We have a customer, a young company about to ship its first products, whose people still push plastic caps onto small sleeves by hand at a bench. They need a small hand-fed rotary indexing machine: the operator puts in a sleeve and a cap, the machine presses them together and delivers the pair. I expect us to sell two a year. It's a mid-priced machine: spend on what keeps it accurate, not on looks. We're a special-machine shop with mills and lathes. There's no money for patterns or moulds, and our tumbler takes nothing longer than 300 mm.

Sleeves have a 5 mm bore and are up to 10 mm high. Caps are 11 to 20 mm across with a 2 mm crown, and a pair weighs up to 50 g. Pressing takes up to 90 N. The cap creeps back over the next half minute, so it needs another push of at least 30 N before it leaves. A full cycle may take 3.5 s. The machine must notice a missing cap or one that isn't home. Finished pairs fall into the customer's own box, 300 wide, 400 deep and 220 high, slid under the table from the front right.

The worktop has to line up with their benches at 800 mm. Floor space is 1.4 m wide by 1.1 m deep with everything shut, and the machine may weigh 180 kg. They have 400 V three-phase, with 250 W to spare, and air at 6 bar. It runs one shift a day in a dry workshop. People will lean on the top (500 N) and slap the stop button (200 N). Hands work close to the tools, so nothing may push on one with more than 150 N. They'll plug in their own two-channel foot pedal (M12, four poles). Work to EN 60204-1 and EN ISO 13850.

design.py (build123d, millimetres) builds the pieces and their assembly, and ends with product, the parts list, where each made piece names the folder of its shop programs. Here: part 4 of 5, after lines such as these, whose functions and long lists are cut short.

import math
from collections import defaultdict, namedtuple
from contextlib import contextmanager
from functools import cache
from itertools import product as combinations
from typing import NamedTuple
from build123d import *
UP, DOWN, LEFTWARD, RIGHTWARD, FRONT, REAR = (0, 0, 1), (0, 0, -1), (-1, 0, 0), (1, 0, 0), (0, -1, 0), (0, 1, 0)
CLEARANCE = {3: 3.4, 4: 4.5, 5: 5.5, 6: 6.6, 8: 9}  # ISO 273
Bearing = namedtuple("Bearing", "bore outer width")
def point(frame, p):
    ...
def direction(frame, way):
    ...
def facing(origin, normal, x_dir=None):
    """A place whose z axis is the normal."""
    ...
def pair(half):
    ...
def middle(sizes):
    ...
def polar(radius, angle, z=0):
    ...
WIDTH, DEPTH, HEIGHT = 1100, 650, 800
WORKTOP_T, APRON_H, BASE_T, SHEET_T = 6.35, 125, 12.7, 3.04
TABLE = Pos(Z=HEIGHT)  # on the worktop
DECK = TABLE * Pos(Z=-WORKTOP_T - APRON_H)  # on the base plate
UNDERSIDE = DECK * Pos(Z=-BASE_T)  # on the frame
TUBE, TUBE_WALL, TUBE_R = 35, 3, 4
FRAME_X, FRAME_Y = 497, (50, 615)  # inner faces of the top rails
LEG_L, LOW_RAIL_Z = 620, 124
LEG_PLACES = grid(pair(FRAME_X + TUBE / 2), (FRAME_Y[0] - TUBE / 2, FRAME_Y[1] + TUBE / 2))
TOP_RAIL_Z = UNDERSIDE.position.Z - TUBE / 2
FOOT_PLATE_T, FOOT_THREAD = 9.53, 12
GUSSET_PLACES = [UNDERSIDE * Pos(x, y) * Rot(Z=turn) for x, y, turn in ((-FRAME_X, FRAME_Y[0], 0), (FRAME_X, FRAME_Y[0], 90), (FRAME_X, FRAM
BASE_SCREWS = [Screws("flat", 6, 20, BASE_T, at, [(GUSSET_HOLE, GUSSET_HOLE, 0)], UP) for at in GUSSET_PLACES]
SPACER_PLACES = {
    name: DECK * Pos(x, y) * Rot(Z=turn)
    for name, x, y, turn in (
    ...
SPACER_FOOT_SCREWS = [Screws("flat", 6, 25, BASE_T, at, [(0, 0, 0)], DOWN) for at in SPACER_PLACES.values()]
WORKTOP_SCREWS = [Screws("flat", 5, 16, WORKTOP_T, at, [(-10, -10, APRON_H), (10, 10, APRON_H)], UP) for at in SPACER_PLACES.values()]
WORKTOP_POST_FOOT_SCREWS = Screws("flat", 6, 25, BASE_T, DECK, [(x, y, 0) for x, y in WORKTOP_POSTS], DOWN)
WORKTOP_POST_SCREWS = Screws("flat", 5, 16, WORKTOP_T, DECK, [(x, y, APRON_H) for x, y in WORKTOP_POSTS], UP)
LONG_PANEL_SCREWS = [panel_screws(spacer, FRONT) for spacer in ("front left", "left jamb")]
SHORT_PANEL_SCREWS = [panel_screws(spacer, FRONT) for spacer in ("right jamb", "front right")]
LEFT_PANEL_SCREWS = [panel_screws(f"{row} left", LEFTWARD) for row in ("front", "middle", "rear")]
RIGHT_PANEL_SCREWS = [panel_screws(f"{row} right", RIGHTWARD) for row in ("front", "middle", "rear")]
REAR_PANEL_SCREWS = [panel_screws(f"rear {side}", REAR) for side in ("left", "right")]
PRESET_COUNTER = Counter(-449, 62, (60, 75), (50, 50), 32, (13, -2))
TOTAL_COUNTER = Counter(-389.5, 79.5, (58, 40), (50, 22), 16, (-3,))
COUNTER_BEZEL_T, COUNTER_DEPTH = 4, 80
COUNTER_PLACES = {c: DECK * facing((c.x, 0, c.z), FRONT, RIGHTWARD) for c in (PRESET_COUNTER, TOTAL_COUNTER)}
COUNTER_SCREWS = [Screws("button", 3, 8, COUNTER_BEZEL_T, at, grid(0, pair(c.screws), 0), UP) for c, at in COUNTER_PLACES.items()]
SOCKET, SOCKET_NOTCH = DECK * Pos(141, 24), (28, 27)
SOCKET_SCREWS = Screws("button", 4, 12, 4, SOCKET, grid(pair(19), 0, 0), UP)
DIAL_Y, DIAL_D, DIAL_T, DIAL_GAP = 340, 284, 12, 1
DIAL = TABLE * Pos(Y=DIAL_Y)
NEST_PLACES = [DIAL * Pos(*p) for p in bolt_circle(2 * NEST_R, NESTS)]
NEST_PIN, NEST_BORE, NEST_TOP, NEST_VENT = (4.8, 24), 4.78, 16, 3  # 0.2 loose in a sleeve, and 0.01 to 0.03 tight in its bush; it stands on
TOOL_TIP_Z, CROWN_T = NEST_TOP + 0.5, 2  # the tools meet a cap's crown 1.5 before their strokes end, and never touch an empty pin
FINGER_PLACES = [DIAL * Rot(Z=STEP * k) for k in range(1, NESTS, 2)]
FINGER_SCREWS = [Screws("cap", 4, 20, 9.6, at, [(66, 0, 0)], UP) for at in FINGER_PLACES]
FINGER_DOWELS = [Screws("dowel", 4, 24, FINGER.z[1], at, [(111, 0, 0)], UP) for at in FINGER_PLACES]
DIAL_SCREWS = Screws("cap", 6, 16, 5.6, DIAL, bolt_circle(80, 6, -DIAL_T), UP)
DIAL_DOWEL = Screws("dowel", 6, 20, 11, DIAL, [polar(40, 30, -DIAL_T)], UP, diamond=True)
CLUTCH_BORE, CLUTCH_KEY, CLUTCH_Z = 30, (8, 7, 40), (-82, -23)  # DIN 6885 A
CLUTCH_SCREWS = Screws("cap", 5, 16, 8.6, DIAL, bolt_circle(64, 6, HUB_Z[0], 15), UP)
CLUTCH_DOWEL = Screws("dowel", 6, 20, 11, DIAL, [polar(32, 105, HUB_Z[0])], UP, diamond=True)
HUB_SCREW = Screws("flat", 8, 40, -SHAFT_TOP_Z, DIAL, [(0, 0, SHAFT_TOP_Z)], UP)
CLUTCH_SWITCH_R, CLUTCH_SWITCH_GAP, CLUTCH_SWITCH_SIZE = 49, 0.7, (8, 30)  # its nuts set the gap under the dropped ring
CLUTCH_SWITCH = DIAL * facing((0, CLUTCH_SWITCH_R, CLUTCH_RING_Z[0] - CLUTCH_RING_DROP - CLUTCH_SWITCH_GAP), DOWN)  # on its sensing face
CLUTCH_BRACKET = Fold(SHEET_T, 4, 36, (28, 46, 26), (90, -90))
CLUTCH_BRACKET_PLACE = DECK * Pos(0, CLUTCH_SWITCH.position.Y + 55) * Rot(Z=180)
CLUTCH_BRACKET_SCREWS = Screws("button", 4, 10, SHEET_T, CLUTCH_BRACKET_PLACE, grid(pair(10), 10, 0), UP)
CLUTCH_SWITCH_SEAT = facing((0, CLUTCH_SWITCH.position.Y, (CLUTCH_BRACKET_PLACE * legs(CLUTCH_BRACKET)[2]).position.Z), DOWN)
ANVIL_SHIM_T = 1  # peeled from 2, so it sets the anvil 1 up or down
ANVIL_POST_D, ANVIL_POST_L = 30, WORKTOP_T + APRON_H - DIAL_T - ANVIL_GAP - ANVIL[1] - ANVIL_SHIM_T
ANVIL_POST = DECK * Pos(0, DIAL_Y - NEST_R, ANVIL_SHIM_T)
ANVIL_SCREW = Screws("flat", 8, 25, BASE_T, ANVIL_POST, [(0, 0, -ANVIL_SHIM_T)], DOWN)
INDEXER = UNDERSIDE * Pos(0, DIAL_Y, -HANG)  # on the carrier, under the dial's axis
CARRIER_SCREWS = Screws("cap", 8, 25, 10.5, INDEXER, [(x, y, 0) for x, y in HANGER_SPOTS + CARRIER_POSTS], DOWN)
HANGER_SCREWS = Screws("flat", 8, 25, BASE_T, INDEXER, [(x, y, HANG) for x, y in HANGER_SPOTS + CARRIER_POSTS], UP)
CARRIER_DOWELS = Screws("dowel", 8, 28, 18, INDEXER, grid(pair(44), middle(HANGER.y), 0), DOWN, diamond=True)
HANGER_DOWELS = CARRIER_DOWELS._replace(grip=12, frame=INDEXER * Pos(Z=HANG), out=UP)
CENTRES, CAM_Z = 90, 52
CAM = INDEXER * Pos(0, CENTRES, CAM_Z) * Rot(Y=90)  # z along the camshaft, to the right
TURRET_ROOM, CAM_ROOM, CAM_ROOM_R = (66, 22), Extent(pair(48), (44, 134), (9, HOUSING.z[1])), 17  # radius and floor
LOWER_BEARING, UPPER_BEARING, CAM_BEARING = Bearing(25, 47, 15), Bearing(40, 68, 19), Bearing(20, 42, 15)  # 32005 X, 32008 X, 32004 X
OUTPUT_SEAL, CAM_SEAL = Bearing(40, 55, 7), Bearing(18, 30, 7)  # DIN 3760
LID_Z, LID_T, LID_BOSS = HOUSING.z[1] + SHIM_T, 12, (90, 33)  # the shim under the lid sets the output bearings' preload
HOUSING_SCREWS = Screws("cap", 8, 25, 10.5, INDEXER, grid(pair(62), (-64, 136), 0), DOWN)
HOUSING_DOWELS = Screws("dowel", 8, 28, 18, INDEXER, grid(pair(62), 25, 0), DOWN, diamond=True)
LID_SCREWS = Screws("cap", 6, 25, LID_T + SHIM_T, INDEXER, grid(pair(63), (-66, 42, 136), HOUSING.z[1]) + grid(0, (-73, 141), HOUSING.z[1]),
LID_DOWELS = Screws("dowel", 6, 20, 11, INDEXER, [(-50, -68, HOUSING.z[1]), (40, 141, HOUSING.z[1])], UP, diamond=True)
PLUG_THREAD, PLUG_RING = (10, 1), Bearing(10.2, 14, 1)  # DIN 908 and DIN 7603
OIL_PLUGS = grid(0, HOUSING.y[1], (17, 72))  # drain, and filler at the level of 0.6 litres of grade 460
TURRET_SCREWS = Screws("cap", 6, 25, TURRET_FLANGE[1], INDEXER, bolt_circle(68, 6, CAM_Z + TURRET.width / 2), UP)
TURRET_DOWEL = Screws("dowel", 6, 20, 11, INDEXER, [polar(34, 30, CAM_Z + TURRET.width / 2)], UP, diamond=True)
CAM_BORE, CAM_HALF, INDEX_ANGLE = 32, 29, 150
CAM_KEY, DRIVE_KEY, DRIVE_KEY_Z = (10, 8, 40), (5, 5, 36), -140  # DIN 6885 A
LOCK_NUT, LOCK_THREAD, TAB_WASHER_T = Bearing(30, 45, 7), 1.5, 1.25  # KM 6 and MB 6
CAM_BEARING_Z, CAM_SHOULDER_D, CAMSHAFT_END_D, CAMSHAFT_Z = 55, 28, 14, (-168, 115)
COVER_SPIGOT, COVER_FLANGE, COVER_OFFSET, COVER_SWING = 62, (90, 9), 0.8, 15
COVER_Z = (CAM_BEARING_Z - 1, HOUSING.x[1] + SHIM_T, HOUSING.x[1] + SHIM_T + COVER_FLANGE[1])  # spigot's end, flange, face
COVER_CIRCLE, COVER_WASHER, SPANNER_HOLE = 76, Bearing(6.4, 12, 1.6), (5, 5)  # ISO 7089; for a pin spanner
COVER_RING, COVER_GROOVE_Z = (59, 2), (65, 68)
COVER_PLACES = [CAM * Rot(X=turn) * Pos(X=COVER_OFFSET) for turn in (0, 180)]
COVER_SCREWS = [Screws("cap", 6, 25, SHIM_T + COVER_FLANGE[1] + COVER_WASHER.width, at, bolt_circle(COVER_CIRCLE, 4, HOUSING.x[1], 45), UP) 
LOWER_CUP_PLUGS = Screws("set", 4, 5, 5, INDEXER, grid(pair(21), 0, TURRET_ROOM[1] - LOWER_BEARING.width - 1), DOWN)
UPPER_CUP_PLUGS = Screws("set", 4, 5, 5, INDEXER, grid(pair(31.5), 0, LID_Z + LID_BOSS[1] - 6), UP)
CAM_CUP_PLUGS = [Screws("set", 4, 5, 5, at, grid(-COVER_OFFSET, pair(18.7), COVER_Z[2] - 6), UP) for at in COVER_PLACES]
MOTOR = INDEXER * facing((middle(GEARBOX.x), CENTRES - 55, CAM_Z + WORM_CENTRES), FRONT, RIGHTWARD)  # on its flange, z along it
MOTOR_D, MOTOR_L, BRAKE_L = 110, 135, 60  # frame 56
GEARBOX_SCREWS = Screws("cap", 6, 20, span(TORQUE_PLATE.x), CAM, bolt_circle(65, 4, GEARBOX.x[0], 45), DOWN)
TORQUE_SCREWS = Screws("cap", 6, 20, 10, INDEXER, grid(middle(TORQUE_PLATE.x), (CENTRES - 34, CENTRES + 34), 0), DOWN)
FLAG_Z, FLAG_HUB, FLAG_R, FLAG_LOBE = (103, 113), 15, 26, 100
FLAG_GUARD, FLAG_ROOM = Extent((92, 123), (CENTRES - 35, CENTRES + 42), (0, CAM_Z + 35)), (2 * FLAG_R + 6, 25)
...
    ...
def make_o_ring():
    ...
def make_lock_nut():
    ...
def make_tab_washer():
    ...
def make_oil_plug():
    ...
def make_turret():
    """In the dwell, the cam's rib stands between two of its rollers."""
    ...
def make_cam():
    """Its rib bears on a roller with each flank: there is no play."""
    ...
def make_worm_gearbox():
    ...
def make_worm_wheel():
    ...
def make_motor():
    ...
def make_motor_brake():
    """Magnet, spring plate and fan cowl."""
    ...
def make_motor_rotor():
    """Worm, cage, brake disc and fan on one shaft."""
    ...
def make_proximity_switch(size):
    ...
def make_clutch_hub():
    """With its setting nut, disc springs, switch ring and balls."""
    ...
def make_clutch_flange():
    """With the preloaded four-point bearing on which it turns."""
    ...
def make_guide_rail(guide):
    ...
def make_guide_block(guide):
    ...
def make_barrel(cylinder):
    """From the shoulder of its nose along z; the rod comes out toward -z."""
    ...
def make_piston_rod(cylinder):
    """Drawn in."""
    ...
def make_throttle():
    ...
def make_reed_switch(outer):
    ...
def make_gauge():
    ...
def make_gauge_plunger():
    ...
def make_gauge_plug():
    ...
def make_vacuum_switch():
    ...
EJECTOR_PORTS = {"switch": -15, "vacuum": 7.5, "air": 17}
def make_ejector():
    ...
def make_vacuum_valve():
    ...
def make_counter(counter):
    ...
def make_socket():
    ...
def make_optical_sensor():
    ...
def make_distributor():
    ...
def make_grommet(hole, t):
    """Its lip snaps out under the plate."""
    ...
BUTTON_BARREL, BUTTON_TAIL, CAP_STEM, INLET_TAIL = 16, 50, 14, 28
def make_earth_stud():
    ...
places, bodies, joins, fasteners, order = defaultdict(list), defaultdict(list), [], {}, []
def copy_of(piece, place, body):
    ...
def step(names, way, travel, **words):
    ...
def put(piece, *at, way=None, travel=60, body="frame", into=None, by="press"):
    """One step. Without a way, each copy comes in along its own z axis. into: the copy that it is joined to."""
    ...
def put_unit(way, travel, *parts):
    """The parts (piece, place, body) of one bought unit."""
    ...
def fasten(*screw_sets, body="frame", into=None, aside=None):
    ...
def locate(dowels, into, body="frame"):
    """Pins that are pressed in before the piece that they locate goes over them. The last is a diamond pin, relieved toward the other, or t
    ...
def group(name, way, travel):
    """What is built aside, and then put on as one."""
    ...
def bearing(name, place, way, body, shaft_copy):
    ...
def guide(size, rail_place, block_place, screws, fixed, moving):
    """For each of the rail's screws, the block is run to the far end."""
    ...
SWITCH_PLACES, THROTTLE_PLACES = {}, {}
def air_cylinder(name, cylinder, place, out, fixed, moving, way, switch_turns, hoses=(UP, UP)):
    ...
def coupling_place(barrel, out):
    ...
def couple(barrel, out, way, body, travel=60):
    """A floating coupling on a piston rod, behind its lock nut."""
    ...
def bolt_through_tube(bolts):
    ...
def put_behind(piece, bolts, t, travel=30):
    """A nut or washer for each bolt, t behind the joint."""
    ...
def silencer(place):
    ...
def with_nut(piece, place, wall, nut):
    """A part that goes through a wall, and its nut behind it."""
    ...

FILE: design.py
def build_frame():
    foot_z = UNDERSIDE.position.Z - LEG_L
    with group("frame", UP, 100):
        rear_rails = put("Rear rail", REAR_RAIL_PLACES[0], way=UP)
        uprights = dict(zip(LEG_PLACES, [None] * 4))
        for x, y in LEG_PLACES[1::2]:
            uprights[x, y], = put("Leg", Pos(x, y, foot_z), way=(x / abs(x), 0, 0))
        rear_rails += put("Rear rail", REAR_RAIL_PLACES[1], way=REAR)
        side_rails = put("Left rail", SIDE_RAIL_PLACES[0], way=FRONT) + put("Side rail", *SIDE_RAIL_PLACES[1:], way=FRONT)
        for x, y in LEG_PLACES[::2]:
            uprights[x, y], = put("Leg", Pos(x, y, foot_z), way=FRONT)
        front_rail, = put("Front rail", facing((-FRAME_X, FRAME_Y[0] - TUBE / 2, TOP_RAIL_Z), RIGHTWARD, REAR), way=UP)
        gussets = put("Gusset", *GUSSET_PLACES, way=UP)
        for (x, y), leg in uprights.items():
            put("Foot plate", Pos(x, y, foot_z), way=DOWN, into=leg, by="weld")
            joins.extend([rail, leg, "weld"] for rail in side_rails[x > 0 :: 2] + (rear_rails if y > DIAL_Y else [front_rail]))
        for gusset, across, along in zip(gussets, (front_rail, front_rail, rear_rails[0], rear_rails[0]), (0, 1, 1, 0)):
            joins.extend([[gusset, across, "weld"], [gusset, side_rails[along], "weld"]])
        put("Thin nut M12", *(Pos(x, y, foot_z - FOOT_PLATE_T - NUTS["M12"][2]) for x, y in LEG_PLACES), way=DOWN)
        put("Levelling foot", *(Pos(x, y) for x, y in LEG_PLACES), way=DOWN, travel=80)


def build_deck():
    with group("deck", UP, 100):
        put("Base plate", DECK)
        *apart, beside = SPACER_PLACES.values()
        put("Spacer", *apart)
        put("Spacer", beside)
        put("Bridge post", *POST_PLACES)
        put("Worktop post", *WORKTOP_POST_PLACES)
        put("Anvil shim", ANVIL_POST * Pos(Z=-ANVIL_SHIM_T))
        put("Anvil post", ANVIL_POST)
        for dowel, upright in zip(POST_DOWELS, ("Bridge post-1", "Bridge post-2")):
            fasten(dowel, into=upright)
        fasten(*SPACER_FOOT_SCREWS, WORKTOP_POST_FOOT_SCREWS, *POST_SCREWS, ANVIL_SCREW)
        put("Anvil", ANVIL_POST * Pos(Z=ANVIL_POST_L), into="Anvil post-1")
        put("Grommet", *(DECK * Pos(x, y) for x, y in GROMMETS.values()), into="Base plate-1", by="snap")
        put("Earth stud", DECK_STUD, travel=20)
    fasten(*BASE_SCREWS)


def build_drive():
    with group("drive", DOWN, 200):
        put("Indexer housing", INDEXER)
        fasten(LOWER_CUP_PLUGS)
        locate(HOUSING_DOWELS, "Indexer housing-1")
        put("Carrier", INDEXER, way=DOWN)
        fasten(HOUSING_SCREWS)
        put("Sealing ring", *(INDEXER * facing(mouth, REAR) for mouth in OIL_PLUGS), travel=20)
        put("Oil plug", *(INDEXER * facing(mouth, REAR) * Pos(Z=PLUG_RING.width) for mouth in OIL_PLUGS), travel=20)
        with group("turret", UP, 130):
            put_unit(UP, 60, ("Turret", INDEXER * Pos(Z=CAM_Z), "spindle"), ("Globoidal cam", CAM, "camshaft"))
            locate(TURRET_DOWEL, "Turret-1", "spindle")
            put("Output shaft", INDEXER, travel=100, body="spindle")
            fasten(TURRET_SCREWS, body="spindle")
            lower = bearing("Lower bearing", INDEXER * Pos(Z=TURRET_ROOM[1]) * Rot(X=180), DOWN, "spindle", "Output shaft-1")
            upper = bearing("Upper bearing", INDEXER * Pos(Z=LID_Z), UP, "spindle", "Output shaft-1")
        joins.extend([[lower, "Indexer housing-1", "press"], [upper, "Indexer lid-1", "press"]])
        with group("camshaft", RIGHTWARD, 260):
            put("Camshaft", CAM, body="camshaft")
            put("Cam key", CAM * CAM_KEY_SEATS[0][1], body="camshaft")
        for at, screws, plugs in zip(COVER_PLACES, COVER_SCREWS, CAM_CUP_PLUGS):
            axis = at * Pos(X=-COVER_OFFSET)
            put("Tab washer", axis * Pos(Z=CAM_HALF), travel=160, body="camshaft")
            put("Lock nut", axis * Pos(Z=CAM_HALF + TAB_WASHER_T), travel=160, body="camshaft")
            cup = bearing("Cam bearing", axis * Pos(Z=CAM_BEARING_Z), direction(at, UP), "camshaft", "Camshaft-1")
            put("Cover shim", at, travel=160)
            with group(f"bearing cover {len(places['Bearing cover']) + 1}", direction(at, UP), 130):
                cover, = put("Bearing cover", at)
                put("Cover O-ring", at * Pos(Z=middle(COVER_GROOVE_Z)), way=direction(at, DOWN))
                put("Cam seal", axis * Pos(Z=COVER_Z[2] - CAM_SEAL.width), into=cover)
                fasten(plugs)
            joins.append([cup, cover, "press"])
            put("Cover washer", *(at * Pos(x, y, COVER_Z[2]) for x, y, _ in screws.points), travel=20)
            fasten(screws)
        locate(LID_DOWELS, "Indexer housing-1")
        put("Lid shim", INDEXER, travel=200)
        put("Indexer lid", INDEXER, travel=200)
        fasten(LID_SCREWS, UPPER_CUP_PLUGS)
        put("Output seal", INDEXER * Pos(Z=LID_Z + LID_BOSS[1] - OUTPUT_SEAL.width), travel=180, into="Indexer lid-1")
        put("Drive key", CAM * CAM_KEY_SEATS[1][1], travel=20, body="camshaft")
        put_unit(LEFTWARD, 100, ("Worm gearbox", INDEXER, "frame"), ("Worm wheel", CAM, "camshaft"), ("Motor", MOTOR, "frame"), ("Motor brake", MOTOR, "frame"), ("Motor rotor", MOTOR, "rotor"))
        put("Torque plate", INDEXER, way=LEFTWARD)
        fasten(GEARBOX_SCREWS, TORQUE_SCREWS)
        put("Dwell flag", CAM, body="camshaft")
        fasten(FLAG_SET_SCREW, body="camshaft")
        put("Flag guard", INDEXER, way=RIGHTWARD, travel=40)
        fasten(FLAG_GUARD_SCREWS)
        put("Flag switch", FLAG_SWITCH, travel=30)
        put("Switch nut", INDEXER * facing((middle(FLAG_Z), FLAG_GUARD.y[1], CAM_Z), REAR), travel=50)
        with group("hanger", UP, 60):
            put("Hanger", INDEXER)
            locate(CARRIER_DOWELS, "Hanger-1")
            locate(HANGER_DOWELS, "Hanger-1")
        put("Carrier post", *CARRIER_POST_PLACES)
        fasten(CARRIER_SCREWS)
    fasten(HANGER_SCREWS)


def build_dial():
    put("Hub key", INDEXER * HUB_KEY_SEAT, travel=20, body="spindle")
    put_unit(UP, 80, ("Clutch hub", DIAL, "spindle"), ("Clutch flange", DIAL, "dial"))
    locate(CLUTCH_DOWEL, "Clutch flange-1", "dial")
    put("Dial hub", DIAL, body="dial")
    fasten(CLUTCH_SCREWS, body="dial")
    put("Hub cap", DIAL, body="spindle")
    fasten(HUB_SCREW, body="spindle")
    with group("clutch switch", REAR, 40):
        put("Clutch bracket", CLUTCH_BRACKET_PLACE)
        put("Clutch switch", CLUTCH_SWITCH, travel=40)
        put("Thin nut M8", CLUTCH_SWITCH_SEAT, CLUTCH_SWITCH_SEAT * Pos(Z=-CLUTCH_BRACKET.t) * Rot(X=180), travel=25)
    fasten(CLUTCH_BRACKET_SCREWS)
    locate(DIAL_DOWEL, "Dial hub-1", "dial")
    with group("dial", UP, 60):
        put("Dial", DIAL, body="dial")
        for bush, pin in zip(put("Nest bush", *NEST_PLACES, body="dial", into="Dial-1"), put("Nest pin", *(at * Pos(Z=NEST_TOP - NEST_PIN[1]) for at in NEST_PLACES), body="dial")):
            joins.append([pin, bush, "press"])
        put("Finger", *FINGER_PLACES, body="dial")
        fasten(*FINGER_DOWELS, body="dial", into="Dial-1")
        fasten(*FINGER_SCREWS, body="dial")
    fasten(DIAL_SCREWS, body="dial")


def build_apron():
    with group("chute", UP, 150):
        put("Chute bracket", CHUTE_BRACKET_PLACE)
        put("Chute", CHUTE_PLACE)
        put("Chute cheek", *CHEEK_PLACES, way=UP, travel=100)
        fasten(CHUTE_SCREWS, *CHEEK_SCREWS)
    fasten(CHUTE_FOOT_SCREWS)
    put("Outlet wall", OUTLET_WALL_PLACE, way=UP, travel=140)
    put("Foot switch socket", SOCKET)
    put("Distributor", *DISTRIBUTORS.values())
    fasten(OUTLET_WALL_SCREWS, OUTLET_END_SCREWS, SOCKET_SCREWS, *DISTRIBUTOR_SCREWS)
    put("Rear panel", DECK, way=REAR)
    put("Long panel", DECK, way=FRONT)
    put("Short panel", DECK, way=FRONT)
    fasten(*REAR_PANEL_SCREWS, *LONG_PANEL_SCREWS, *SHORT_PANEL_SCREWS)
    put("Preset counter", COUNTER_PLACES[PRESET_COUNTER], travel=100)
    put("Total counter", COUNTER_PLACES[TOTAL_COUNTER], travel=100)
    fasten(*COUNTER_SCREWS)


def build_worktop():
    put("Worktop", TABLE, travel=110)
    fasten(*WORKTOP_SCREWS, WORKTOP_POST_SCREWS)
    put("Lead grommet", *(TABLE * Pos(x, y) for x, y in LEAD_HOLES), into="Worktop-1", by="snap")
    put("Valve grommet", TABLE * Pos(*VALVE_HOLE), into="Worktop-1", by="snap")
    for piece in ("Left front rail", "Left inner rail", "Left outer rail", "Right front rail", "Right inner rail", "Right outer rail", "Drop guide", "Rear plate"):
        put(piece, TABLE)
    put("Sensor plate", EYE_SEAT)
    put("Optical sensor", NEST_EYE)
    put("Rear bracket", REAR_BRACKET_PLACE)
    put("Left plate", LEFT_PLATE_PLACE)
    fasten(*TRAY_SCREWS.values(), BLANK_PLATE_SCREWS, EYE_SCREWS[0], REAR_BRACKET_SCREWS, LEFT_PLATE_SCREWS)
    put("Optical sensor", REAR_EYE)
    put("Vacuum valve", VACUUM_VALVE)
    fasten(EYE_SCREWS[1], VACUUM_VALVE_SCREWS)

def build_press():
    with group("press column", UP, 60):
        put("Press column", PRESS)
        locate(COLUMN_DOWELS, "Press column-1")
    fasten(COLUMN_SCREWS)
    put("Back plate", PRESS, way=FRONT)
    fasten(BACK_PLATE_SCREWS)
    guide(GUIDE_15, PRESS_RAIL, PRESS_BLOCK, PRESS_RAIL_SCREWS, "frame", "ram")
    put("Eye mount", PRESS, way=FRONT)
    put("Gauge holder", PRESS, way=FRONT)
    fasten(EYE_MOUNT_SCREWS, GAUGE_SCREW)
    put_unit(DOWN, 60, ("Gauge", GAUGE, "frame"), ("Gauge plug", GAUGE, "frame"), ("Gauge plunger", GAUGE, "plunger"))
    fasten(GAUGE_SET_SCREW)
    with group("ram", FRONT, 100):
        put("Ram", PRESS, body="ram")
        put("Stop bracket", PRESS, way=REAR, body="ram")
        fasten(STOP_SCREWS, RAM_TOP_SCREW, body="ram")
        with group("stop stud", DOWN, 70):
            put("Stop stud", GAUGE * Pos(Z=GAUGE_STROKE + GAUGE_GAP + STUD_HEAD[1]) * Rot(X=180), body="ram")
            put("Thin nut M4", GAUGE * Pos(Z=STOP_ARM.z[0] - GAUGE_HOLDER.z[1] - NUTS["M4"][2]), body="ram")
        with group("press cylinder", UP, 40):
            air_cylinder("Press", PRESS_CYLINDER, PRESS_BARREL, PRESS_OUT, "frame", "ram", UP, (-55, -90))
            put("Thin nut M6", PRESS * Pos(0, middle(RAM.y), RAM.z[1]), way=DOWN, body="ram")
    fasten(PRESS_BLOCK_SCREWS, body="ram")
    put("Shoulder screw", PIVOT, travel=40)
    put("Tool frame", PRESS, way=FRONT, body="ram")
    put("Thrust block", PRESS, way=FRONT, body="ram")
    put("Tool holder", PRESS, way=FRONT, body="ram")
    fasten(TOOL_FRAME_SCREWS, TOOL_HOLDER_SCREW, THRUST_SET_SCREW, body="ram")
    put("Punch", PRESS, way=DOWN, body="ram")
    fasten(PUNCH_SET_SCREWS, body="ram")


def build_left_head():
    locate(LEFT_FOOT_DOWELS, "Bridge-1")
    with group("left slide", UP, 140):
        put("Slide plate", LEFT, body="left head")
        guide(GUIDE_12, LEFT_RAIL, LEFT_BLOCK, LEFT_RAIL_SCREWS, "left head", "frame")
        put("Left mount", LEFT, way=direction(LEFT, REAR))
        fasten(LEFT_BLOCK_SCREWS)
        air_cylinder("Left", LEFT_CYLINDER, LEFT_BARREL, LEFT_CYLINDER.stroke, "frame", "left head", UP, (200, 200))
    fasten(LEFT_FOOT_SCREWS)
    couple(LEFT_BARREL, LEFT_CYLINDER.stroke, DOWN, "left head")
    with group("beam", DOWN, 60):
        put("Beam", LEFT, body="left head")
        for body, at in TIPS.items():
            put("Tip spring", at * Pos(Z=SPRING_Z[0]), way=DOWN, travel=20, body="left head")
            tip, = put("Tool tip", at, way=DOWN, travel=40, body=body)
            put("Tip clip", at * Pos(Z=BEAM.z[1]), way=direction(at, LEFTWARD), travel=20, body=body, into=tip, by="snap")
    fasten(BEAM_SCREWS, body="left head")


def build_right_head():
    outward = direction(RIGHT, FRONT)
    guide(GUIDE_15, TRANSFER_RAIL, TRANSFER_BLOCK, TRANSFER_RAIL_SCREWS, "frame", "sled")
    put("Nose block", RIGHT)
    fasten(NOSE_BLOCK_SCREWS)
    air_cylinder("Transfer", TRANSFER_CYLINDER, TRANSFER_BARREL, 0, "frame", "sled", -outward, (30, 30))
    couple(TRANSFER_BARREL, 0, outward, "sled", 30)
    put("Sled", RIGHT, way=outward, travel=150, body="sled")
    fasten(TRANSFER_BLOCK_SCREWS, body="sled")
    with group("right column", outward, 60):
        put("Right column", RIGHT, body="sled")
        put("Guide cover", *GUIDE_COVER_PLACES, way=direction(RIGHT, LEFTWARD), body="sled")
        put("Side block", RIGHT, way=direction(RIGHT, LEFTWARD), body="sled")
        fasten(*GUIDE_COVER_SCREWS, SIDE_BLOCK_SCREWS, body="sled")
    fasten(SLED_SCREWS, body="sled")
    guide(GUIDE_12, RIGHT_RAIL, RIGHT_BLOCK, RIGHT_RAIL_SCREWS, "sled", "right head")
    with group("carriage", outward, 80):
        put("Carriage", RIGHT, body="right head")
        put("Pickup", RIGHT, way=DOWN, body="right head", into="Carriage-1")
        put("Suction cup", RIGHT * Pos(Z=TOOL_TIP_Z), way=DOWN, body="right head", into="Pickup-1", by="snap")
        put("Elbow", VACUUM_ELBOW, body="right head")
    fasten(RIGHT_BLOCK_SCREWS, CARRIAGE_SCREW, body="right head")
    put("Push rod", RIGHT * Pos(Z=CARRIAGE.z[1]), body="right head")
    put("Coupling", coupling_place(RIGHT_BARREL, RIGHT_CYLINDER.stroke), body="right head")
    with group("right cylinder", UP, 110):
        put("Top plate", RIGHT, body="sled")
        air_cylinder("Right", RIGHT_CYLINDER, RIGHT_BARREL, RIGHT_CYLINDER.stroke, "sled", "right head", UP, (180, 180), (UP, REAR))
        put("Thin nut M6", coupling_place(RIGHT_BARREL, RIGHT_CYLINDER.stroke) * Pos(Z=COUPLING[1]), way=DOWN, travel=30, body="right head")
    fasten(TOP_PLATE_SCREWS, body="sled")
    put("Shield", RIGHT, way=outward, body="right head")
    fasten(SHIELD_SCREWS, SHIELD_TOP_SCREW, body="right head")


VACUUM_ELBOW = RIGHT * facing(VACUUM_PORT, RIGHTWARD, UP)
VALVE_ELBOWS = [TABLE * Pos(point(at, (middle(VALVE.x), 0, 0)).X, middle(VALVE_POST.y) + y, VALVE.z[1]) for at in VALVE_PLACES for y in VALVE_OUTLET_Y]
VALVE_INLETS = [at * facing((middle(VALVE.x), VALVE.y[1], VALVE_INLET_Z), REAR, DOWN) for at in VALVE_PLACES]


def build_bridge():
    with group("bridge", UP, 120):
        put("Bridge", TABLE)
        put("Hood post", *HOOD_POST_PLACES)
        put("Switch bracket", SWITCH_BRACKET_PLACE)
        put("Ejector", EJECTOR)
        fasten(HOOD_POST_SCREWS, SWITCH_BRACKET_SCREWS, EJECTOR_SCREWS)
        put("Vacuum switch", VACUUM_SWITCH)
        fasten(VACUUM_SWITCH_SCREWS)
        build_press()
        build_left_head()
        build_right_head()
    fasten(*BRIDGE_SCREWS)
    for dowel, upright in zip(BRIDGE_DOWELS, ("Bridge post-1", "Bridge post-2")):
        fasten(dowel, into=upright)
    with group("valves", LEFTWARD, 60):
        put("Valve post", TABLE)
        for at, screws in zip(VALVE_PLACES, VALVE_SCREWS):
            put("Valve block", at, way=direction(at, LEFTWARD))
            fasten(screws)
            silencer(at * facing((middle(VALVE.x), 0, VALVE.z[0]), DOWN))
        for at, screw in zip(COIL_PLUGS, COIL_SCREWS):
            put("Coil plug", at, way=direction(at, LEFTWARD), travel=20)
            fasten(screw)
        put("Elbow", *VALVE_ELBOWS, travel=20)
        put("Large elbow", *VALVE_INLETS, travel=20)
    fasten(VALVE_POST_SCREWS)
    for name, onto in (("right", "Bridge post-1"), ("left", "Valve post-1"), ("level", "Bridge-1")):
        put("Low duct" if name == "left" else "Duct", DUCT_PLACES[name], way=UP, travel=20, into=onto, by="glue")
    put("Hood", HOOD_PLACE, travel=200)
    fasten(HOOD_SCREWS)
    for name, (_, place, body) in TIES.items():
        step([copy_of(name, place, body)], UP, 0, in_place="tied")


def build_button_box():
    put("Box stand", STAND_PLACE)
    fasten(STAND_SCREWS)
    put("Box base", BOX)
    fasten(BOX_SCREWS)
    for at in BOX_GLANDS:
        with_nut("Gland", BOX * at, BOX_WALL, "Gland nut")
    with_nut("Buzzer", BOX * BUZZER, BOX_WALL, "Ring nut")
    with group("box lid", direction(BOX, UP), 80):
        put("Box lid", BOX)
        for y, row in zip(BUTTON_Y, BUTTONS):
            for x, kind in zip(BUTTON_X, row):
                at = BOX * Pos(x, y, BOX_H)
                if kind == "blank":
                    with_nut("Blank", at, BOX_WALL, "Ring nut")
                    continue
                put("Stop plate" if kind == "stop" else "Legend plate", at)
                piece = {"stop": "Stop button", "lamp": "Lamp"}.get(kind, "Button")
                operator = with_nut(piece, at * Pos(Z=LEGEND_T), BOX_WALL + LEGEND_T, "Ring nut")
                if piece == "Button":
                    put(f"{kind.capitalize()} cap", at * Pos(Z=LEGEND_T), travel=20, into=operator)  # it clips in
    put("Lid screw", *(BOX * Pos(x, y, z + BOX_LID_SCREWS.grip) for x, y, z in BOX_LID_SCREWS.points))


def build_air_supply():
    put("Air plate", Pos(X=-FRAME_X), way=RIGHTWARD)
    bolt_through_tube(AIR_PLATE_BOLTS)
    put_behind("Nut M8", AIR_PLATE_BOLTS, AIR_PLATE_T)
    put("Air unit", AIR_UNIT, way=RIGHTWARD)
    fasten(AIR_UNIT_SCREWS)
    put("Inlet fitting", AIR_UNIT * facing((AIR_UNIT_SCREWS.grip / 2 - 6, 0, -4), FRONT), travel=20)
    silencer(AIR_UNIT * facing((AIR_UNIT_SCREWS.grip / 2, AIR_MODULE / 2, -24), DOWN))


def build_cabinet():
    with group("cabinet", REAR, 100):
        put("Cabinet", CABINET_PLACE)
        for at in CABINET_GLANDS.values():
            with_nut("Gland", CABINET_PLACE * at, CABINET_WALL, "Gland nut")
        with_nut("Main switch", CABINET_PLACE * MAIN_SWITCH, CABINET_WALL, "Ring nut")
        put("Mains inlet", CABINET_PLACE * MAINS_INLET)
        fasten(INLET_SCREWS)
    bolt_through_tube(CABINET_BOLTS)
    put_behind("Large washer", CABINET_BOLTS, CABINET_WALL, 300)
    put_behind("Nut M8", CABINET_BOLTS, CABINET_WALL + LARGE_WASHER.width)
    with group("switchgear", REAR, 300):
        put("Mounting plate", GEAR)
        rails = dict(zip(DIN_RAIL_PLACES, put("DIN rail", *DIN_RAIL_PLACES.values())))
        for screws in DIN_RAIL_SCREWS:
            fasten(screws)
            put_behind("Nut M5", screws, GEAR_PLATE_T)
        put("Earth stud", EARTH_STUD)
        put("Nut M5", EARTH_STUD * Pos(Z=-GEAR_PLATE_T) * Rot(X=180), travel=30)
        put("Cabinet duct", GEAR * Pos(0, CABINET_DUCT_Y, GEAR_PLATE_T), into="Mounting plate-1", by="glue")
        for name, device in DEVICES.items():
            put(name, DIN_RAIL_PLACES[device.row] * Pos(X=device.x), into=rails[device.row], by="snap")
    fasten(GEAR_PLATE_SCREWS)
    put("Cabinet door", CABINET_PLACE, travel=760, body="door")


def close_apron():
    """Last, when all leads are plugged in."""
    put("Side panel", DECK, way=LEFTWARD)
    put("Side panel", DECK * Pos(X=WIDTH - SHEET_T), way=RIGHTWARD)
    fasten(*LEFT_PANEL_SCREWS, *RIGHT_PANEL_SCREWS)


for stage in (build_frame, build_deck, build_drive, build_dial, build_apron, build_worktop, build_bridge, build_button_box, build_air_supply, build_cabinet, close_apron):
    stage()


# ------------------------------------------------------------------ hoses and cables
#
# 400 V 3~ 16 A   inlet, main switch; then motor breaker, contactors A and B, starter, terminals, motor cable (7 x 0.75 mm2) to the motor (0.35 A) and its brake
# 24 V 5 A        circuit breaker, power supply; a 2 A fuse terminal feeds the PLC, the safety relay, all sensors, buttons, lamps and counters (1.5 A in all)
# 24 V switched   a second 2 A fuse terminal and the safety relay's contacts; feed both contactors, the dump valve, the bypass valve and the five valve coils (0.8 A in all)
# earth           inlet to the earth terminals; from there a lead each to the mounting plate, the cabinet, the base plate and the motor, and a strap to the door
# air 6 bar       air unit, three 8 mm hoses to the two valve blocks and the vacuum valve, 4 mm hoses to the cylinders and the ejector
# soft start      after each stop the dump valve fills the empty cylinders over 3 s, so they creep home; a cycle waits for the pressure switch
# air 2 bar       the press's valve block gets only this, by the approach regulator, unless the bypass valve is on: the punch comes down with 46 N, its weight counted
#
# stop button                        both break contacts, by a cable of their own to the safety relay: the motor brakes, the air is let out, and check valves keep raised tools up
# buttons, selectors, lamps, buzzer  PLC inputs and outputs, by the buttons' cable
# dwell switch                       PLC input, by the index cable; the PLC stops the starter in each dwell
# clutch switch                      PLC input, by the right distributor; it opens when the clutch lets go: the motor stops in the next dwell and the tools stay up
# foot switch socket                 two channels to the safety relay, by the apron cable; a cycle runs only while the pedal is held, and letting go stops the dial and lifts the tools
# bypass valve                       safety relay output, by the left distributor; on while the press valve is off, or once gauge and lower reed switch both put the punch within 6 of the pin
# reed switches, gauge, nest sensor  PLC inputs, by the right distributor and its multicore; the press's also go to the safety relay
# vacuum and pressure switches, rear sensor; valve coils, dump valve, counters    PLC inputs and outputs, by the left distributor and its multicore
#

GREY_SHEATH, BLACK_SHEATH, CLEAR_HOSE, ORANGE_SHEATH, EARTH_SHEATH = "#8f9ba3 plastic", "black rubber", "#c9cac4 plastic", "#e2572b plastic", "#7aa832 plastic"
LEAD_D, COIL_CABLE_D, MULTICORE_D, POWER_D, WIRE_D, WIDEST_BEND = 4, 5, 8, 9, 4, 70
cables = []


def cable(d, finish, *corners):
    """Through these corners, each rounded as widely as its straights allow. A corner is a point on the frame, or a body and a point."""
    on, points = zip(*((c[0], Vector(c[1])) if len(tuple(c)) == 2 else ("frame", Vector(c)) for c in corners))
    runs = [b - a for a, b in zip(points, points[1:])]
    slopes = [0] + [math.tan(math.radians(a.get_angle(b)) / 2) for a, b in zip(runs, runs[1:])] + [0]
    radii = [run.length / max(first + second, 1e-6) for run, first, second in zip(runs, slopes, slopes[1:])]
    cut = [0] + [slope * min(a, b, WIDEST_BEND) for slope, a, b in zip(slopes[1:], radii, radii[1:])] + [0]
    through = []
    for k, run in enumerate(runs):
        way = run.normalized()
        for body, at in ((on[k], points[k] + way * cut[k]), (on[k + 1], points[k + 1] - way * cut[k + 1])):
            if not through or (at - Vector(through[-1][1])).length > 1:
                through.append([body, [round(v, 2) for v in at], [round(v, 4) for v in way]])
    cables.append({"d": d, "finish": finish, "through": through})


def leaving(place, mouth, way, straight, body="frame"):
    """The first two corners of what leaves a mouth."""
    start = point(place, mouth)
    return [(body, start), (body, start + direction(place, way).normalized() * straight)]


def reaching(*mouth, **words):
    return leaving(*mouth, **words)[::-1]


def beside(corners, by, body="frame"):
    """A way that runs along another."""
    return [(body, Vector(corner) + Vector(by)) for corner in corners]


def elbow_mouth(place, straight=18, body=9):
    return place, (1.6 * body, 0, 0.9 * body), RIGHTWARD, straight


def switch_mouth(place, straight=16):
    return place, (13, 0, 9), (1, 0, 1), straight


def socket(side, k, straight=40):
    return reaching(DISTRIBUTORS[side], (*DISTRIBUTOR_SOCKETS[k], DISTRIBUTOR_SIZE[2] + 8), UP, straight)


def through_gland(place, outside, inside):
    return [point(place, (0, 0, z)) for z in (29 + outside, 29, -GLAND_THREAD[2], -GLAND_THREAD[2] - inside)]


def into_cabinet(name, outside=35, inside=33):
    return through_gland(CABINET_PLACE * CABINET_GLANDS[name], outside, inside)


def terminal(name, along, edge, straight, out=23):
    """The last two corners of a wire to the upper (1) or lower (-1) terminals of a piece of switchgear."""
    device = DEVICES[name]
    return reaching(DIN_RAIL_PLACES[device.row], (device.x - along, edge * device.high / 2, out), (0, edge, 0), straight)


def through_deck(name, x, y, below, above):
    """Up through a grommet."""
    centre = Vector(GROMMETS[name]) + Vector(x, y)
    return [point(DECK, (centre.X, centre.Y, z)) for z in (-BASE_T - below, -BASE_T, 2, 2 + above)]


def through_worktop(x, y, above, below):
    return [point(TABLE, (x, y, z)) for z in (above, 0, -WORKTOP_T, -WORKTOP_T - below)]


def through_valve_hole(turn, above, below):
    return through_worktop(*tuple(Vector(VALVE_HOLE) + Vector(polar(9, turn)))[:2], above, below)


def lay_air_mains():
    outlets = [leaving(AIR_UNIT * outlet, (0, 0, 12), UP, 90) for outlet in AIR_OUTLETS]
    lanes = [through_deck("air", *polar(8, turn)[:2], below, 50) for turn, below in ((210, 119), (330, 119), (90, 97))]
    cable(MAIN_HOSE_D, BLACK_SHEATH, *outlets[0], *lanes[0], *through_valve_hole(215, 30, 45)[::-1], *reaching(*elbow_mouth(VALVE_INLETS[0], 40, 15)))
    cable(MAIN_HOSE_D, BLACK_SHEATH, *outlets[1], *lanes[1], *through_valve_hole(145, 108, 40)[::-1], (-231, 448, 908), (-251, 326, 908), (-251, 326, 955), *reaching(*elbow_mouth(VALVE_INLETS[1], 12, 15)))
    cable(MAIN_HOSE_D, BLACK_SHEATH, *outlets[2], *lanes[2], *through_worktop(-283, 570, 35, 50)[::-1], *reaching(VACUUM_VALVE, (-10, -25, 11), FRONT, 50))


def lay_cylinder_hoses():
    def from_valve(k):
        y = VALVE_ELBOWS[k].position.Y
        return leaving(*elbow_mouth(VALVE_ELBOWS[k], 8)) + ([(-245, y, 1066), (-205, y - 12, 1074)] if k < 4 else [(-200, y - 8, 1060)])

    def under_hood(k, lane):
        return from_valve(k) + beside([(-160, 322, 1060), (-142, 316, 952)], (4.5 * (lane % 3), 4.5 * (lane // 3), 0)) + beside([(-120, 350, 952), (-90, 345, 952)], (0, 4.5 * lane, 0))

    press, left, right, transfer = (THROTTLE_PLACES[name] for name in ("Press", "Left", "Right", "Transfer"))
    arch = [(-62, 325, 955), (-52, 290, 1005), (-76, 280, 1080), (-62, 276, 1158), (-15, 255, 1174)]
    cable(HOSE_D, CLEAR_HOSE, *from_valve(4), (-165, 325, 1060), (-135, 322, 1020), (-106, 305, 985), *reaching(*elbow_mouth(left[0], 22)))
    cable(HOSE_D, BLACK_SHEATH, *from_valve(5), (-160, 330, 1068), (-135, 300, 1045), *reaching(*elbow_mouth(left[1], 22)))
    cable(HOSE_D, BLACK_SHEATH, *under_hood(0, 0), *beside(arch, (-5, 0, 3)), (26, 222, 1152), (32, 216, 1105), *reaching(*elbow_mouth(press[0], 22)))
    cable(HOSE_D, CLEAR_HOSE, *under_hood(1, 1), *beside(arch, (0, 3, 1)), *reaching(*elbow_mouth(press[1], 22)))
    cable(HOSE_D, CLEAR_HOSE, *under_hood(2, 2), (45, 354, 962), *beside([(68, 318, 968), (76, 308, 1050), (112, 308, 1066)], (0, 0, 0), "sled"), *reaching(*elbow_mouth(right[0], 26), body="sled"))
    cable(HOSE_D, BLACK_SHEATH, *under_hood(3, 3), (42, 358, 968), *beside([(62, 318, 972), (74, 314, 1060), (100, 322, 1078)], (0, 0, 0), "sled"), *reaching(*elbow_mouth(right[1], 24), body="sled"))
    cable(HOSE_D, BLACK_SHEATH, *under_hood(6, 4), (-45, 400, 960), (-10, 425, 960), *reaching(*elbow_mouth(transfer[0], 26)))
    cable(HOSE_D, CLEAR_HOSE, *under_hood(7, 5), (-70, 420, 950), (-72, 478, 942), *reaching(*elbow_mouth(transfer[1], 28)))


def lay_vacuum():
    port = lambda name, straight: leaving(EJECTOR, (0, EJECTOR_PORTS[name], EJECTOR_SIZE[2] + 5), UP, straight)
    cable(HOSE_D, BLACK_SHEATH, *port("air", 30), (-205, 450, 958), (-290, 490, 966), *reaching(VACUUM_VALVE, (-10, 23, 11), REAR, 16))
    cable(HOSE_D, BLACK_SHEATH, *port("switch", 22), (-192, 345, 970), (-194, 346, 998), *reaching(VACUUM_SWITCH, (0, 22, 12), REAR, 24))
    cable(HOSE_D, BLACK_SHEATH, *port("vacuum", 44), (60, 380, 970), (125, 375, 960), (150, 310, 955), ("sled", (164, 290, 1030)), ("right head", (130, 298, 1000)), *reaching(*elbow_mouth(VACUUM_ELBOW, 30), body="right head"))


def lay_right_leads():
    """Nine lanes through the level and the right duct."""
    def ducts(k):
        across, up = 5 * (k % 3 - 1), 5 * (k // 3 - 1)
        level, upright = DUCT_PLACES["level"], DUCT_PLACES["right"]
        inside = [point(level, (x, across, DUCT[1] / 2 + 5 + up)) for x in (-85, -DUCT[2] / 2, DUCT[2] / 2, 85 + up)]
        return inside + [point(upright, (x, -across, DUCT[1] / 2 + up)) for x in (92 + up, DUCT[2] / 2, -DUCT[2] / 2, -100)] + socket("right", (0, 1, 2, 3, 6, 7, 8, 9, 10)[k])

    press, left, right, transfer = (SWITCH_PLACES[name] for name in ("Press", "Left", "Right", "Transfer"))
    behind_press = [(-30, 330, 966), (62, 385, 970)]
    arch = [(-20, 260, 1172), (-60, 284, 1146), (-62, 292, 1040), (-48, 305, 975)]
    cable(LEAD_D, GREY_SHEATH, *leaving(*switch_mouth(press[0])), (27, 211, 1105), (23, 216, 1152), *arch, *behind_press, *ducts(0))
    cable(LEAD_D, BLACK_SHEATH, *leaving(*switch_mouth(press[1])), (14, 212, 1160), *beside(arch, (3, 3, -2)), *beside(behind_press, (0, 4, 0)), *ducts(1))
    cable(LEAD_D, ORANGE_SHEATH, *leaving(GAUGE, (0, 0, -GAUGE_BODY[1] - 30), DOWN, 15), (-102, 243, 910), (-120, 245, 968), (-70, 250, 1018), (-52, 280, 1000), *beside(behind_press, (0, -4, -4)), *ducts(6))
    for k, place in enumerate(left):
        cable(LEAD_D, GREY_SHEATH, *leaving(*switch_mouth(place)), (-150, 318 + 4 * k, 1005 + 14 * k), (-120, 322, 1012 + 10 * k), (-85, 318, 965), *beside(behind_press, (0, 8 + 4 * k, 2)), *ducts(2 + k))
    for k, place in enumerate(right):
        loop = [(76, 298 + 4 * k, 1056 + 20 * k), (66, 310 + 4 * k, 1010), (64, 321 + 2 * k, 942 + 5 * k)]
        slack = [(2, 372 + 5 * k, 944 + 5 * k), (46, 404 + 5 * k, 962), (66, 402 + 5 * k, 956)]  # a bow under the hood, which the transfer draws out
        cable(LEAD_D, GREY_SHEATH, *leaving(*switch_mouth(place), body="sled"), *beside(loop, (0, 0, 0), "sled"), *slack, *ducts(7 + k))
    for k, place in enumerate(transfer):
        cable(LEAD_D, BLACK_SHEATH, *leaving(*switch_mouth(place, 30)), (66 - 8 * k, 442 + 26 * k, 938), *ducts(4 + k))
    cable(LEAD_D, BLACK_SHEATH, *leaving(NEST_EYE, (0, EYE_SIZE[1] / 2, 9), REAR, 21), *beside(through_worktop(*LEAD_HOLES[1], 9 + EYE_PLATE_T, 30)[::3], (0, 3, 0)), (222, 485, 760), *socket("right", 4, 50))
    cable(LEAD_D, BLACK_SHEATH, *leaving(CLUTCH_SWITCH, (0, 0, CLUTCH_SWITCH_SIZE[1]), UP, 30), (120, 450, 682), *socket("right", 5, 50))


def lay_left_leads():
    for k, plug in enumerate(COIL_PLUGS):
        lane = 6 * (k % 2)
        arch = [(-318, 400 - lane, 1044 + lane), (-262, 415 - lane, 1080), (-232, 450, 1062)] if k < 2 else [(-194 - lane, 376, 1075), (-222, 405 + lane, 1092), (-240, 455, 1060)]
        cable(COIL_CABLE_D, GREY_SHEATH, *leaving(plug, COIL_GLAND, REAR, 34 - 2 * lane), *arch, (-262, 455 + lane, 990), *through_valve_hole(-80 + 50 * k, 120, 30), *socket("left", 7 + k, 60))
    upright = [point(DUCT_PLACES["left"], (x, 0, 14)) for x in (78.5, DUCT[2] / 2, -DUCT[2] / 2, -95)]
    cable(LEAD_D, GREY_SHEATH, *leaving(VACUUM_SWITCH, (4, -VACUUM_SWITCH_SIZE[0] / 2, 16), FRONT, 22), (-234, 372, 913), (-236, 428, 930), (-301, 432, 922), (-306, 388, 919), *upright, *socket("left", 6))
    x, y = LEAD_HOLES[0]
    cable(LEAD_D, BLACK_SHEATH, *leaving(REAR_EYE, (EYE_SIZE[0] / 2, 0, 8), RIGHTWARD, 40), *through_worktop(x + 4, y - 3, 30, 30), *socket("left", 11, 60))
    cable(LEAD_D, BLACK_SHEATH, *leaving(VACUUM_VALVE, (VACUUM_VALVE_SIZE[0] / 2, 0, 11), RIGHTWARD, 15), (-395, 550, 880), *through_worktop(x + 4, y + 3, 40, 25), *socket("left", 5, 70))
    for k, turn in enumerate((270, 150, 30)):
        top = leaving(AIR_UNIT, (AIR_UNIT_SCREWS.grip / 2, (2.5 + k) * AIR_MODULE, 60), UP, 26 - 5 * k)
        cable(LEAD_D, BLACK_SHEATH, *top, *through_deck("air", *polar(10.5, turn)[:2], 28, 75), *socket("left", 2 + k, 48))
    back = lambda counter, x, straight: leaving(COUNTER_PLACES[counter], (x, 0, -COUNTER_DEPTH), DOWN, straight)
    cable(COIL_CABLE_D, GREY_SHEATH, *back(TOTAL_COUNTER, 12, 120), *socket("left", 0, 52))
    cable(COIL_CABLE_D, GREY_SHEATH, *back(TOTAL_COUNTER, -12, 35), *back(PRESET_COUNTER, 0, 35)[::-1])

def lay_cabinet_cables():
    strip = lambda name: terminal("Terminal strip", CABINET_GLANDS[name].position.X, 1, 60)
    for (side, place), x in zip(DISTRIBUTORS.items(), pair(8)):
        start = leaving(place, (0, DISTRIBUTOR_SIZE[1] / 2, 9), REAR, 40)
        cable(MULTICORE_D, GREY_SHEATH, *start, (place.position.X / 3, 580, 720), *through_deck("drive", x, 3, 71, 50)[::-1], *into_cabinet(side, 40), *strip(side))
    box = leaving(MOTOR, (-MOTOR_D / 2 - 30, 0, 70), LEFTWARD, 45)
    cable(POWER_D, BLACK_SHEATH, *box, (-265, 520, 597), *into_cabinet("motor", 61), *strip("motor"))
    cable(6, BLACK_SHEATH, *leaving(FLAG_SWITCH, (0, 0, FLAG_SWITCH_SIZE[1]), UP, 30), *into_cabinet("index", 30), *strip("index"))
    hanging = [(250, 270, 530), (355, 490, 315), (490, 520, 205), (545, 575, 165), (566, 690, 165)]
    cable(MULTICORE_D, GREY_SHEATH, *leaving(SOCKET, (0, 12, 11), REAR, 30), (150, 125, 730), *through_deck("apron", 0, 0, 50, 65)[::-1], *hanging, *into_cabinet("apron", 34, 45), (420, 760, 370),
          *terminal("Terminal strip", 120, -1, 45))
    ways = {
        "stop": [(350, 410, 820), (305, 465, 818), (370, 560, 808), (560, 560, 812), (640, 560, 750), (640, 660, 580)],
        "buttons": [(365, 388, 814), (298, 430, 812), (296, 505, 806), (362, 574, 808), (570, 566, 836), (690, 560, 730), (680, 680, 620)]}
    ends = {"stop": [(330, 745, 550), *terminal("Safety relay", 0, 1, 45, 60)], "buttons": terminal("Terminal strip", 120, 1, 85)}
    tail = lambda x, y, straight: leaving(BOX, (x, y, BOX_H + LEGEND_T - BUTTON_TAIL), DOWN, straight)
    for name, gland in zip(ways, BOX_GLANDS):
        inside = tail(BUTTON_X[0], BUTTON_Y[0], 32) if name == "stop" else []
        cable(MULTICORE_D, GREY_SHEATH, *inside, *through_gland(BOX * gland, 40, 20)[::-1], *ways[name], *into_cabinet(name, 60, 50), *ends[name])
    cores = leaving(BOX * BOX_GLANDS[1], (0, 0, -GLAND_THREAD[2] - 20), DOWN, 8)
    for y, row in zip(BUTTON_Y, BUTTONS):
        for x, kind in zip(BUTTON_X, row):
            if kind not in ("stop", "blank"):
                cable(1.5, BLACK_SHEATH, *cores, *tail(x, y, 25)[::-1])
    cable(1.5, BLACK_SHEATH, *cores, *reaching(BOX * BUZZER, (0, 0, -BUTTON_TAIL), DOWN, 20))


def wire_cabinet():
    switch = lambda y, straight: leaving(CABINET_PLACE * MAIN_SWITCH, (0, y, -BUTTON_TAIL), DOWN, straight)
    inlet = lambda x, straight: leaving(CABINET_PLACE * MAINS_INLET, (x, 0, -INLET_TAIL), DOWN, straight)
    stud = lambda place, straight, body="frame": leaving(place, (0, 0, 14), UP, straight, body)
    cable(POWER_D, BLACK_SHEATH, *inlet(-8, 65), *switch(-4, 45)[::-1])
    cable(6, BLACK_SHEATH, *switch(4, 60), (-400, 750, 95), *terminal("Motor breaker", 0, -1, 50))
    cable(6, BLACK_SHEATH, *switch(4, 85), (-370, 800, 80), *terminal("Circuit breaker", 0, -1, 68))
    cable(WIRE_D, EARTH_SHEATH, *inlet(8, 40), (-330, 790, 535), *terminal("Terminal strip", -120, 1, 50))
    cable(WIRE_D, EARTH_SHEATH, *stud(EARTH_STUD, 15), *terminal("Terminal strip", -110, 1, 70))
    cable(6, EARTH_SHEATH, *stud(DECK_STUD, 49), *through_deck("drive", 0, -8, 71, 61)[::-1], *into_cabinet("earth", 40), *terminal("Terminal strip", CABINET_GLANDS["earth"].position.X, 1, 60))
    cable(WIRE_D, EARTH_SHEATH, *stud(CABINET_PLACE * WALL_STUD, 40), *terminal("Terminal strip", 100, 1, 75))
    cable(WIRE_D, EARTH_SHEATH, *stud(CABINET_PLACE * WALL_STUD, 20), (455, 865, 600), ("door", (420, 905, 600)), *stud(CABINET_PLACE * DOOR_STUD, 26, "door")[::-1])
    for k, (one, along, other, further) in enumerate((
        ("Motor breaker", 20, "Contactor A", -20), ("Contactor A", 0, "Contactor B", -20), ("Contactor B", 20, "Motor starter", -20), ("Motor starter", 0, "Terminal strip", -20),
        ("Circuit breaker", 0, "Power supply", -20), ("Power supply", 0, "Terminal strip", 100), ("Power supply", 20, "Safety relay", 20), ("Safety relay", -20, "Contactor A", 20),
        ("Safety relay", -20, "Contactor B", 0), ("Safety relay", 0, "Terminal strip", 80), ("Terminal strip", -100, "PLC", 60), ("Terminal strip", -120, "PLC", 40), ("PLC", 0, "Motor starter", 20),
    )):
        ends = []
        for name, offset in ((one, along), (other, further)):
            rise = CABINET_DUCT_Y - DIN_RAIL_Y[DEVICES[name].row]
            corner, mouth = terminal(name, offset, math.copysign(1, rise), abs(rise) - DEVICES[name].high / 2, 13 + 4.5 * (k % 5))
            ends.append([mouth, corner[1] - Vector(0, 0, math.copysign(CABINET_DUCT[0] / 2 - 4, rise)), corner])
        cable(WIRE_D, BLACK_SHEATH if k < 5 else "#2848a0 plastic", *ends[0], *ends[1][::-1])


for stage in (lay_air_mains, lay_cylinder_hoses, lay_vacuum, lay_right_leads, lay_left_leads, lay_cabinet_cables, wire_cabinet):
    stage()


if __name__ == "__main__":
    assembly = Compound(children=[
        *[at * make_rear_rail() for at in places["Rear rail"]],  # Rear rail
        *[at * make_leg() for at in places["Leg"]],  # Leg
        places["Left rail"][0] * make_left_rail(),  # Left rail-1
        *[at * make_side_rail() for at in places["Side rail"]],  # Side rail
        places["Front rail"][0] * make_front_rail(),  # Front rail-1
        *[at * make_gusset() for at in places["Gusset"]],  # Gusset
        *[at * make_foot_plate() for at in places["Foot plate"]],  # Foot plate
        *[at * make_nut("M12") for at in places["Thin nut M12"]],  # Thin nut M12
        *[at * make_levelling_foot() for at in places["Levelling foot"]],  # Levelling foot
        places["Base plate"][0] * make_base_plate(),  # Base plate-1
        *[at * make_spacer() for at in places["Spacer"]],  # Spacer
        *[at * make_bridge_post() for at in places["Bridge post"]],  # Bridge post
        *[at * make_worktop_post() for at in places["Worktop post"]],  # Worktop post
        places["Anvil shim"][0] * make_ring(Bearing(CLEARANCE[8], ANVIL_POST_D, ANVIL_SHIM_T)),  # Anvil shim-1
        places["Anvil post"][0] * make_anvil_post(),  # Anvil post-1
        places["Anvil"][0] * make_anvil(),  # Anvil-1
        *[at * make_grommet(GROMMET_HOLE, BASE_T) for at in places["Grommet"]],  # Grommet
        *[at * make_earth_stud() for at in places["Earth stud"]],  # Earth stud
        places["Carrier"][0] * make_carrier(),  # Carrier-1
        places["Indexer housing"][0] * make_indexer_housing(),  # Indexer housing-1
        *[at * make_ring(PLUG_RING) for at in places["Sealing ring"]],  # Sealing ring
        *[at * make_oil_plug() for at in places["Oil plug"]],  # Oil plug
        places["Turret"][0] * make_turret(),  # Turret-1
        places["Globoidal cam"][0] * make_cam(),  # Globoidal cam-1
        places["Output shaft"][0] * make_output_shaft(),  # Output shaft-1
        places["Lower bearing cone"][0] * make_cone(LOWER_BEARING),  # Lower bearing cone-1
        places["Lower bearing cup"][0] * make_cup(LOWER_BEARING),  # Lower bearing cup-1
        places["Upper bearing cone"][0] * make_cone(UPPER_BEARING),  # Upper bearing cone-1
        places["Upper bearing cup"][0] * make_cup(UPPER_BEARING),  # Upper bearing cup-1
        places["Camshaft"][0] * make_camshaft(),  # Camshaft-1
        places["Cam key"][0] * make_key(CAM_KEY),  # Cam key-1
        *[at * make_tab_washer() for at in places["Tab washer"]],  # Tab washer
        *[at * make_lock_nut() for at in places["Lock nut"]],  # Lock nut
        *[at * make_cone(CAM_BEARING) for at in places["Cam bearing cone"]],  # Cam bearing cone
        *[at * make_cup(CAM_BEARING) for at in places["Cam bearing cup"]],  # Cam bearing cup
        *[at * make_cover_shim() for at in places["Cover shim"]],  # Cover shim
        *[at * make_ring(COVER_WASHER) for at in places["Cover washer"]],  # Cover washer
        places["Lid shim"][0] * make_lid_shim(),  # Lid shim-1
        *[at * make_bearing_cover() for at in places["Bearing cover"]],  # Bearing cover
        *[at * make_o_ring() for at in places["Cover O-ring"]],  # Cover O-ring
        *[at * make_shaft_seal(CAM_SEAL) for at in places["Cam seal"]],  # Cam seal
        places["Indexer lid"][0] * make_indexer_lid(),  # Indexer lid-1
        places["Output seal"][0] * make_shaft_seal(OUTPUT_SEAL),  # Output seal-1
        places["Drive key"][0] * make_key(DRIVE_KEY),  # Drive key-1
        places["Worm gearbox"][0] * make_worm_gearbox(),  # Worm gearbox-1
        places["Worm wheel"][0] * make_worm_wheel(),  # Worm wheel-1
        places["Motor"][0] * make_motor(),  # Motor-1
        places["Motor brake"][0] * make_motor_brake(),  # Motor brake-1
        places["Motor rotor"][0] * make_motor_rotor(),  # Motor rotor-1
        places["Torque plate"][0] * make_torque_plate(),  # Torque plate-1
        places["Dwell flag"][0] * make_dwell_flag(),  # Dwell flag-1
        places["Flag guard"][0] * make_flag_guard(),  # Flag guard-1
        places["Flag switch"][0] * make_proximity_switch(FLAG_SWITCH_SIZE),  # Flag switch-1
        places["Switch nut"][0] * make_nut("M12"),  # Switch nut-1
        places["Hanger"][0] * make_hanger(),  # Hanger-1
        *[at * make_carrier_post() for at in places["Carrier post"]],  # Carrier post
        places["Hub key"][0] * make_key(CLUTCH_KEY),  # Hub key-1
        places["Clutch hub"][0] * make_clutch_hub(),  # Clutch hub-1
        places["Clutch flange"][0] * make_clutch_flange(),  # Clutch flange-1
        places["Clutch bracket"][0] * make_clutch_bracket(),  # Clutch bracket-1
        places["Clutch switch"][0] * make_proximity_switch(CLUTCH_SWITCH_SIZE),  # Clutch switch-1
        *[at * make_nut("M8 thin") for at in places["Thin nut M8"]],  # Thin nut M8
        places["Dial hub"][0] * make_dial_hub(),  # Dial hub-1
        places["Hub cap"][0] * make_hub_cap(),  # Hub cap-1
        places["Dial"][0] * make_dial(),  # Dial-1
        *[at * make_nest_bush() for at in places["Nest bush"]],  # Nest bush
        *[at * make_dowel(*NEST_PIN) for at in places["Nest pin"]],  # Nest pin
        *[at * make_finger() for at in places["Finger"]],  # Finger
        places["Chute bracket"][0] * make_chute_bracket(),  # Chute bracket-1
        places["Chute"][0] * make_chute(),  # Chute-1
        *[at * make_chute_cheek() for at in places["Chute cheek"]],  # Chute cheek
        places["Outlet wall"][0] * make_outlet_wall(),  # Outlet wall-1
        places["Foot switch socket"][0] * make_socket(),  # Foot switch socket-1
        *[at * make_distributor() for at in places["Distributor"]],  # Distributor
        *[at * make_side_panel() for at in places["Side panel"]],  # Side panel
        places["Rear panel"][0] * make_rear_panel(),  # Rear panel-1
        places["Long panel"][0] * make_long_panel(),  # Long panel-1
        places["Short panel"][0] * make_short_panel(),  # Short panel-1
        places["Preset counter"][0] * make_counter(PRESET_COUNTER),  # Preset counter-1
        places["Total counter"][0] * make_counter(TOTAL_COUNTER),  # Total counter-1
        places["Worktop"][0] * make_worktop(),  # Worktop-1
        *[at * make_grommet(LEAD_HOLE_D, WORKTOP_T) for at in places["Lead grommet"]],  # Lead grommet
        places["Valve grommet"][0] * make_grommet(GROMMET_HOLE, WORKTOP_T),  # Valve grommet-1
        places["Left front rail"][0] * make_left_front_rail(),  # Left front rail-1
        places["Left inner rail"][0] * make_left_inner_rail(),  # Left inner rail-1
        places["Left outer rail"][0] * make_left_outer_rail(),  # Left outer rail-1
        places["Right front rail"][0] * make_right_front_rail(),  # Right front rail-1
        places["Right inner rail"][0] * make_right_inner_rail(),  # Right inner rail-1
        places["Right outer rail"][0] * make_right_outer_rail(),  # Right outer rail-1
        places["Drop guide"][0] * make_drop_guide(),  # Drop guide-1
        places["Rear plate"][0] * make_rear_plate(),  # Rear plate-1
        places["Sensor plate"][0] * make_sensor_plate(),  # Sensor plate-1
        *[at * make_optical_sensor() for at in places["Optical sensor"]],  # Optical sensor
        places["Rear bracket"][0] * make_rear_bracket(),  # Rear bracket-1
        places["Left plate"][0] * make_left_plate(),  # Left plate-1
        places["Vacuum valve"][0] * make_vacuum_valve(),  # Vacuum valve-1
        places["Bridge"][0] * make_bridge(),  # Bridge-1
        *[at * make_hood_post() for at in places["Hood post"]],  # Hood post
        places["Switch bracket"][0] * make_switch_bracket(),  # Switch bracket-1
        places["Ejector"][0] * make_ejector(),  # Ejector-1
        places["Vacuum switch"][0] * make_vacuum_switch(),  # Vacuum switch-1
        places["Press column"][0] * make_press_column(),  # Press column-1
        places["Back plate"][0] * make_back_plate(),  # Back plate-1
        *[at * make_guide_rail(GUIDE_15) for at in places["Guide rail 15"]],  # Guide rail 15
        *[at * make_guide_block(GUIDE_15) for at in places["Guide block 15"]],  # Guide block 15
        places["Eye mount"][0] * make_eye_mount(),  # Eye mount-1
        places["Gauge holder"][0] * make_gauge_holder(),  # Gauge holder-1
        places["Gauge"][0] * make_gauge(),  # Gauge-1
        places["Gauge plug"][0] * make_gauge_plug(),  # Gauge plug-1
        places["Gauge plunger"][0] * make_gauge_plunger(),  # Gauge plunger-1
        places["Ram"][0] * make_ram(),  # Ram-1
        places["Stop bracket"][0] * make_stop_bracket(),  # Stop bracket-1
        places["Stop stud"][0] * make_stud(),  # Stop stud-1
        places["Thin nut M4"][0] * make_nut("M4"),  # Thin nut M4-1
        places["Press cylinder"][0] * make_barrel(PRESS_CYLINDER),  # Press cylinder-1
        places["Press piston rod"][0] * make_piston_rod(PRESS_CYLINDER),  # Press piston rod-1
        *[at * make_reed_switch(PRESS_CYLINDER.outer) for at in places["Reed switch 16"]],  # Reed switch 16
        *[at * make_throttle() for at in places["Throttle"]],  # Throttle
        *[at * make_nut("M6") for at in places["Thin nut M6"]],  # Thin nut M6
        places["Shoulder screw"][0] * make_shoulder_screw(),  # Shoulder screw-1
        places["Tool frame"][0] * make_tool_frame(),  # Tool frame-1
        places["Thrust block"][0] * make_thrust_block(),  # Thrust block-1
        places["Tool holder"][0] * make_tool_holder(),  # Tool holder-1
        places["Punch"][0] * make_punch(),  # Punch-1
        places["Slide plate"][0] * make_slide_plate(),  # Slide plate-1
        *[at * make_guide_rail(GUIDE_12) for at in places["Guide rail 12"]],  # Guide rail 12
        *[at * make_guide_block(GUIDE_12) for at in places["Guide block 12"]],  # Guide block 12
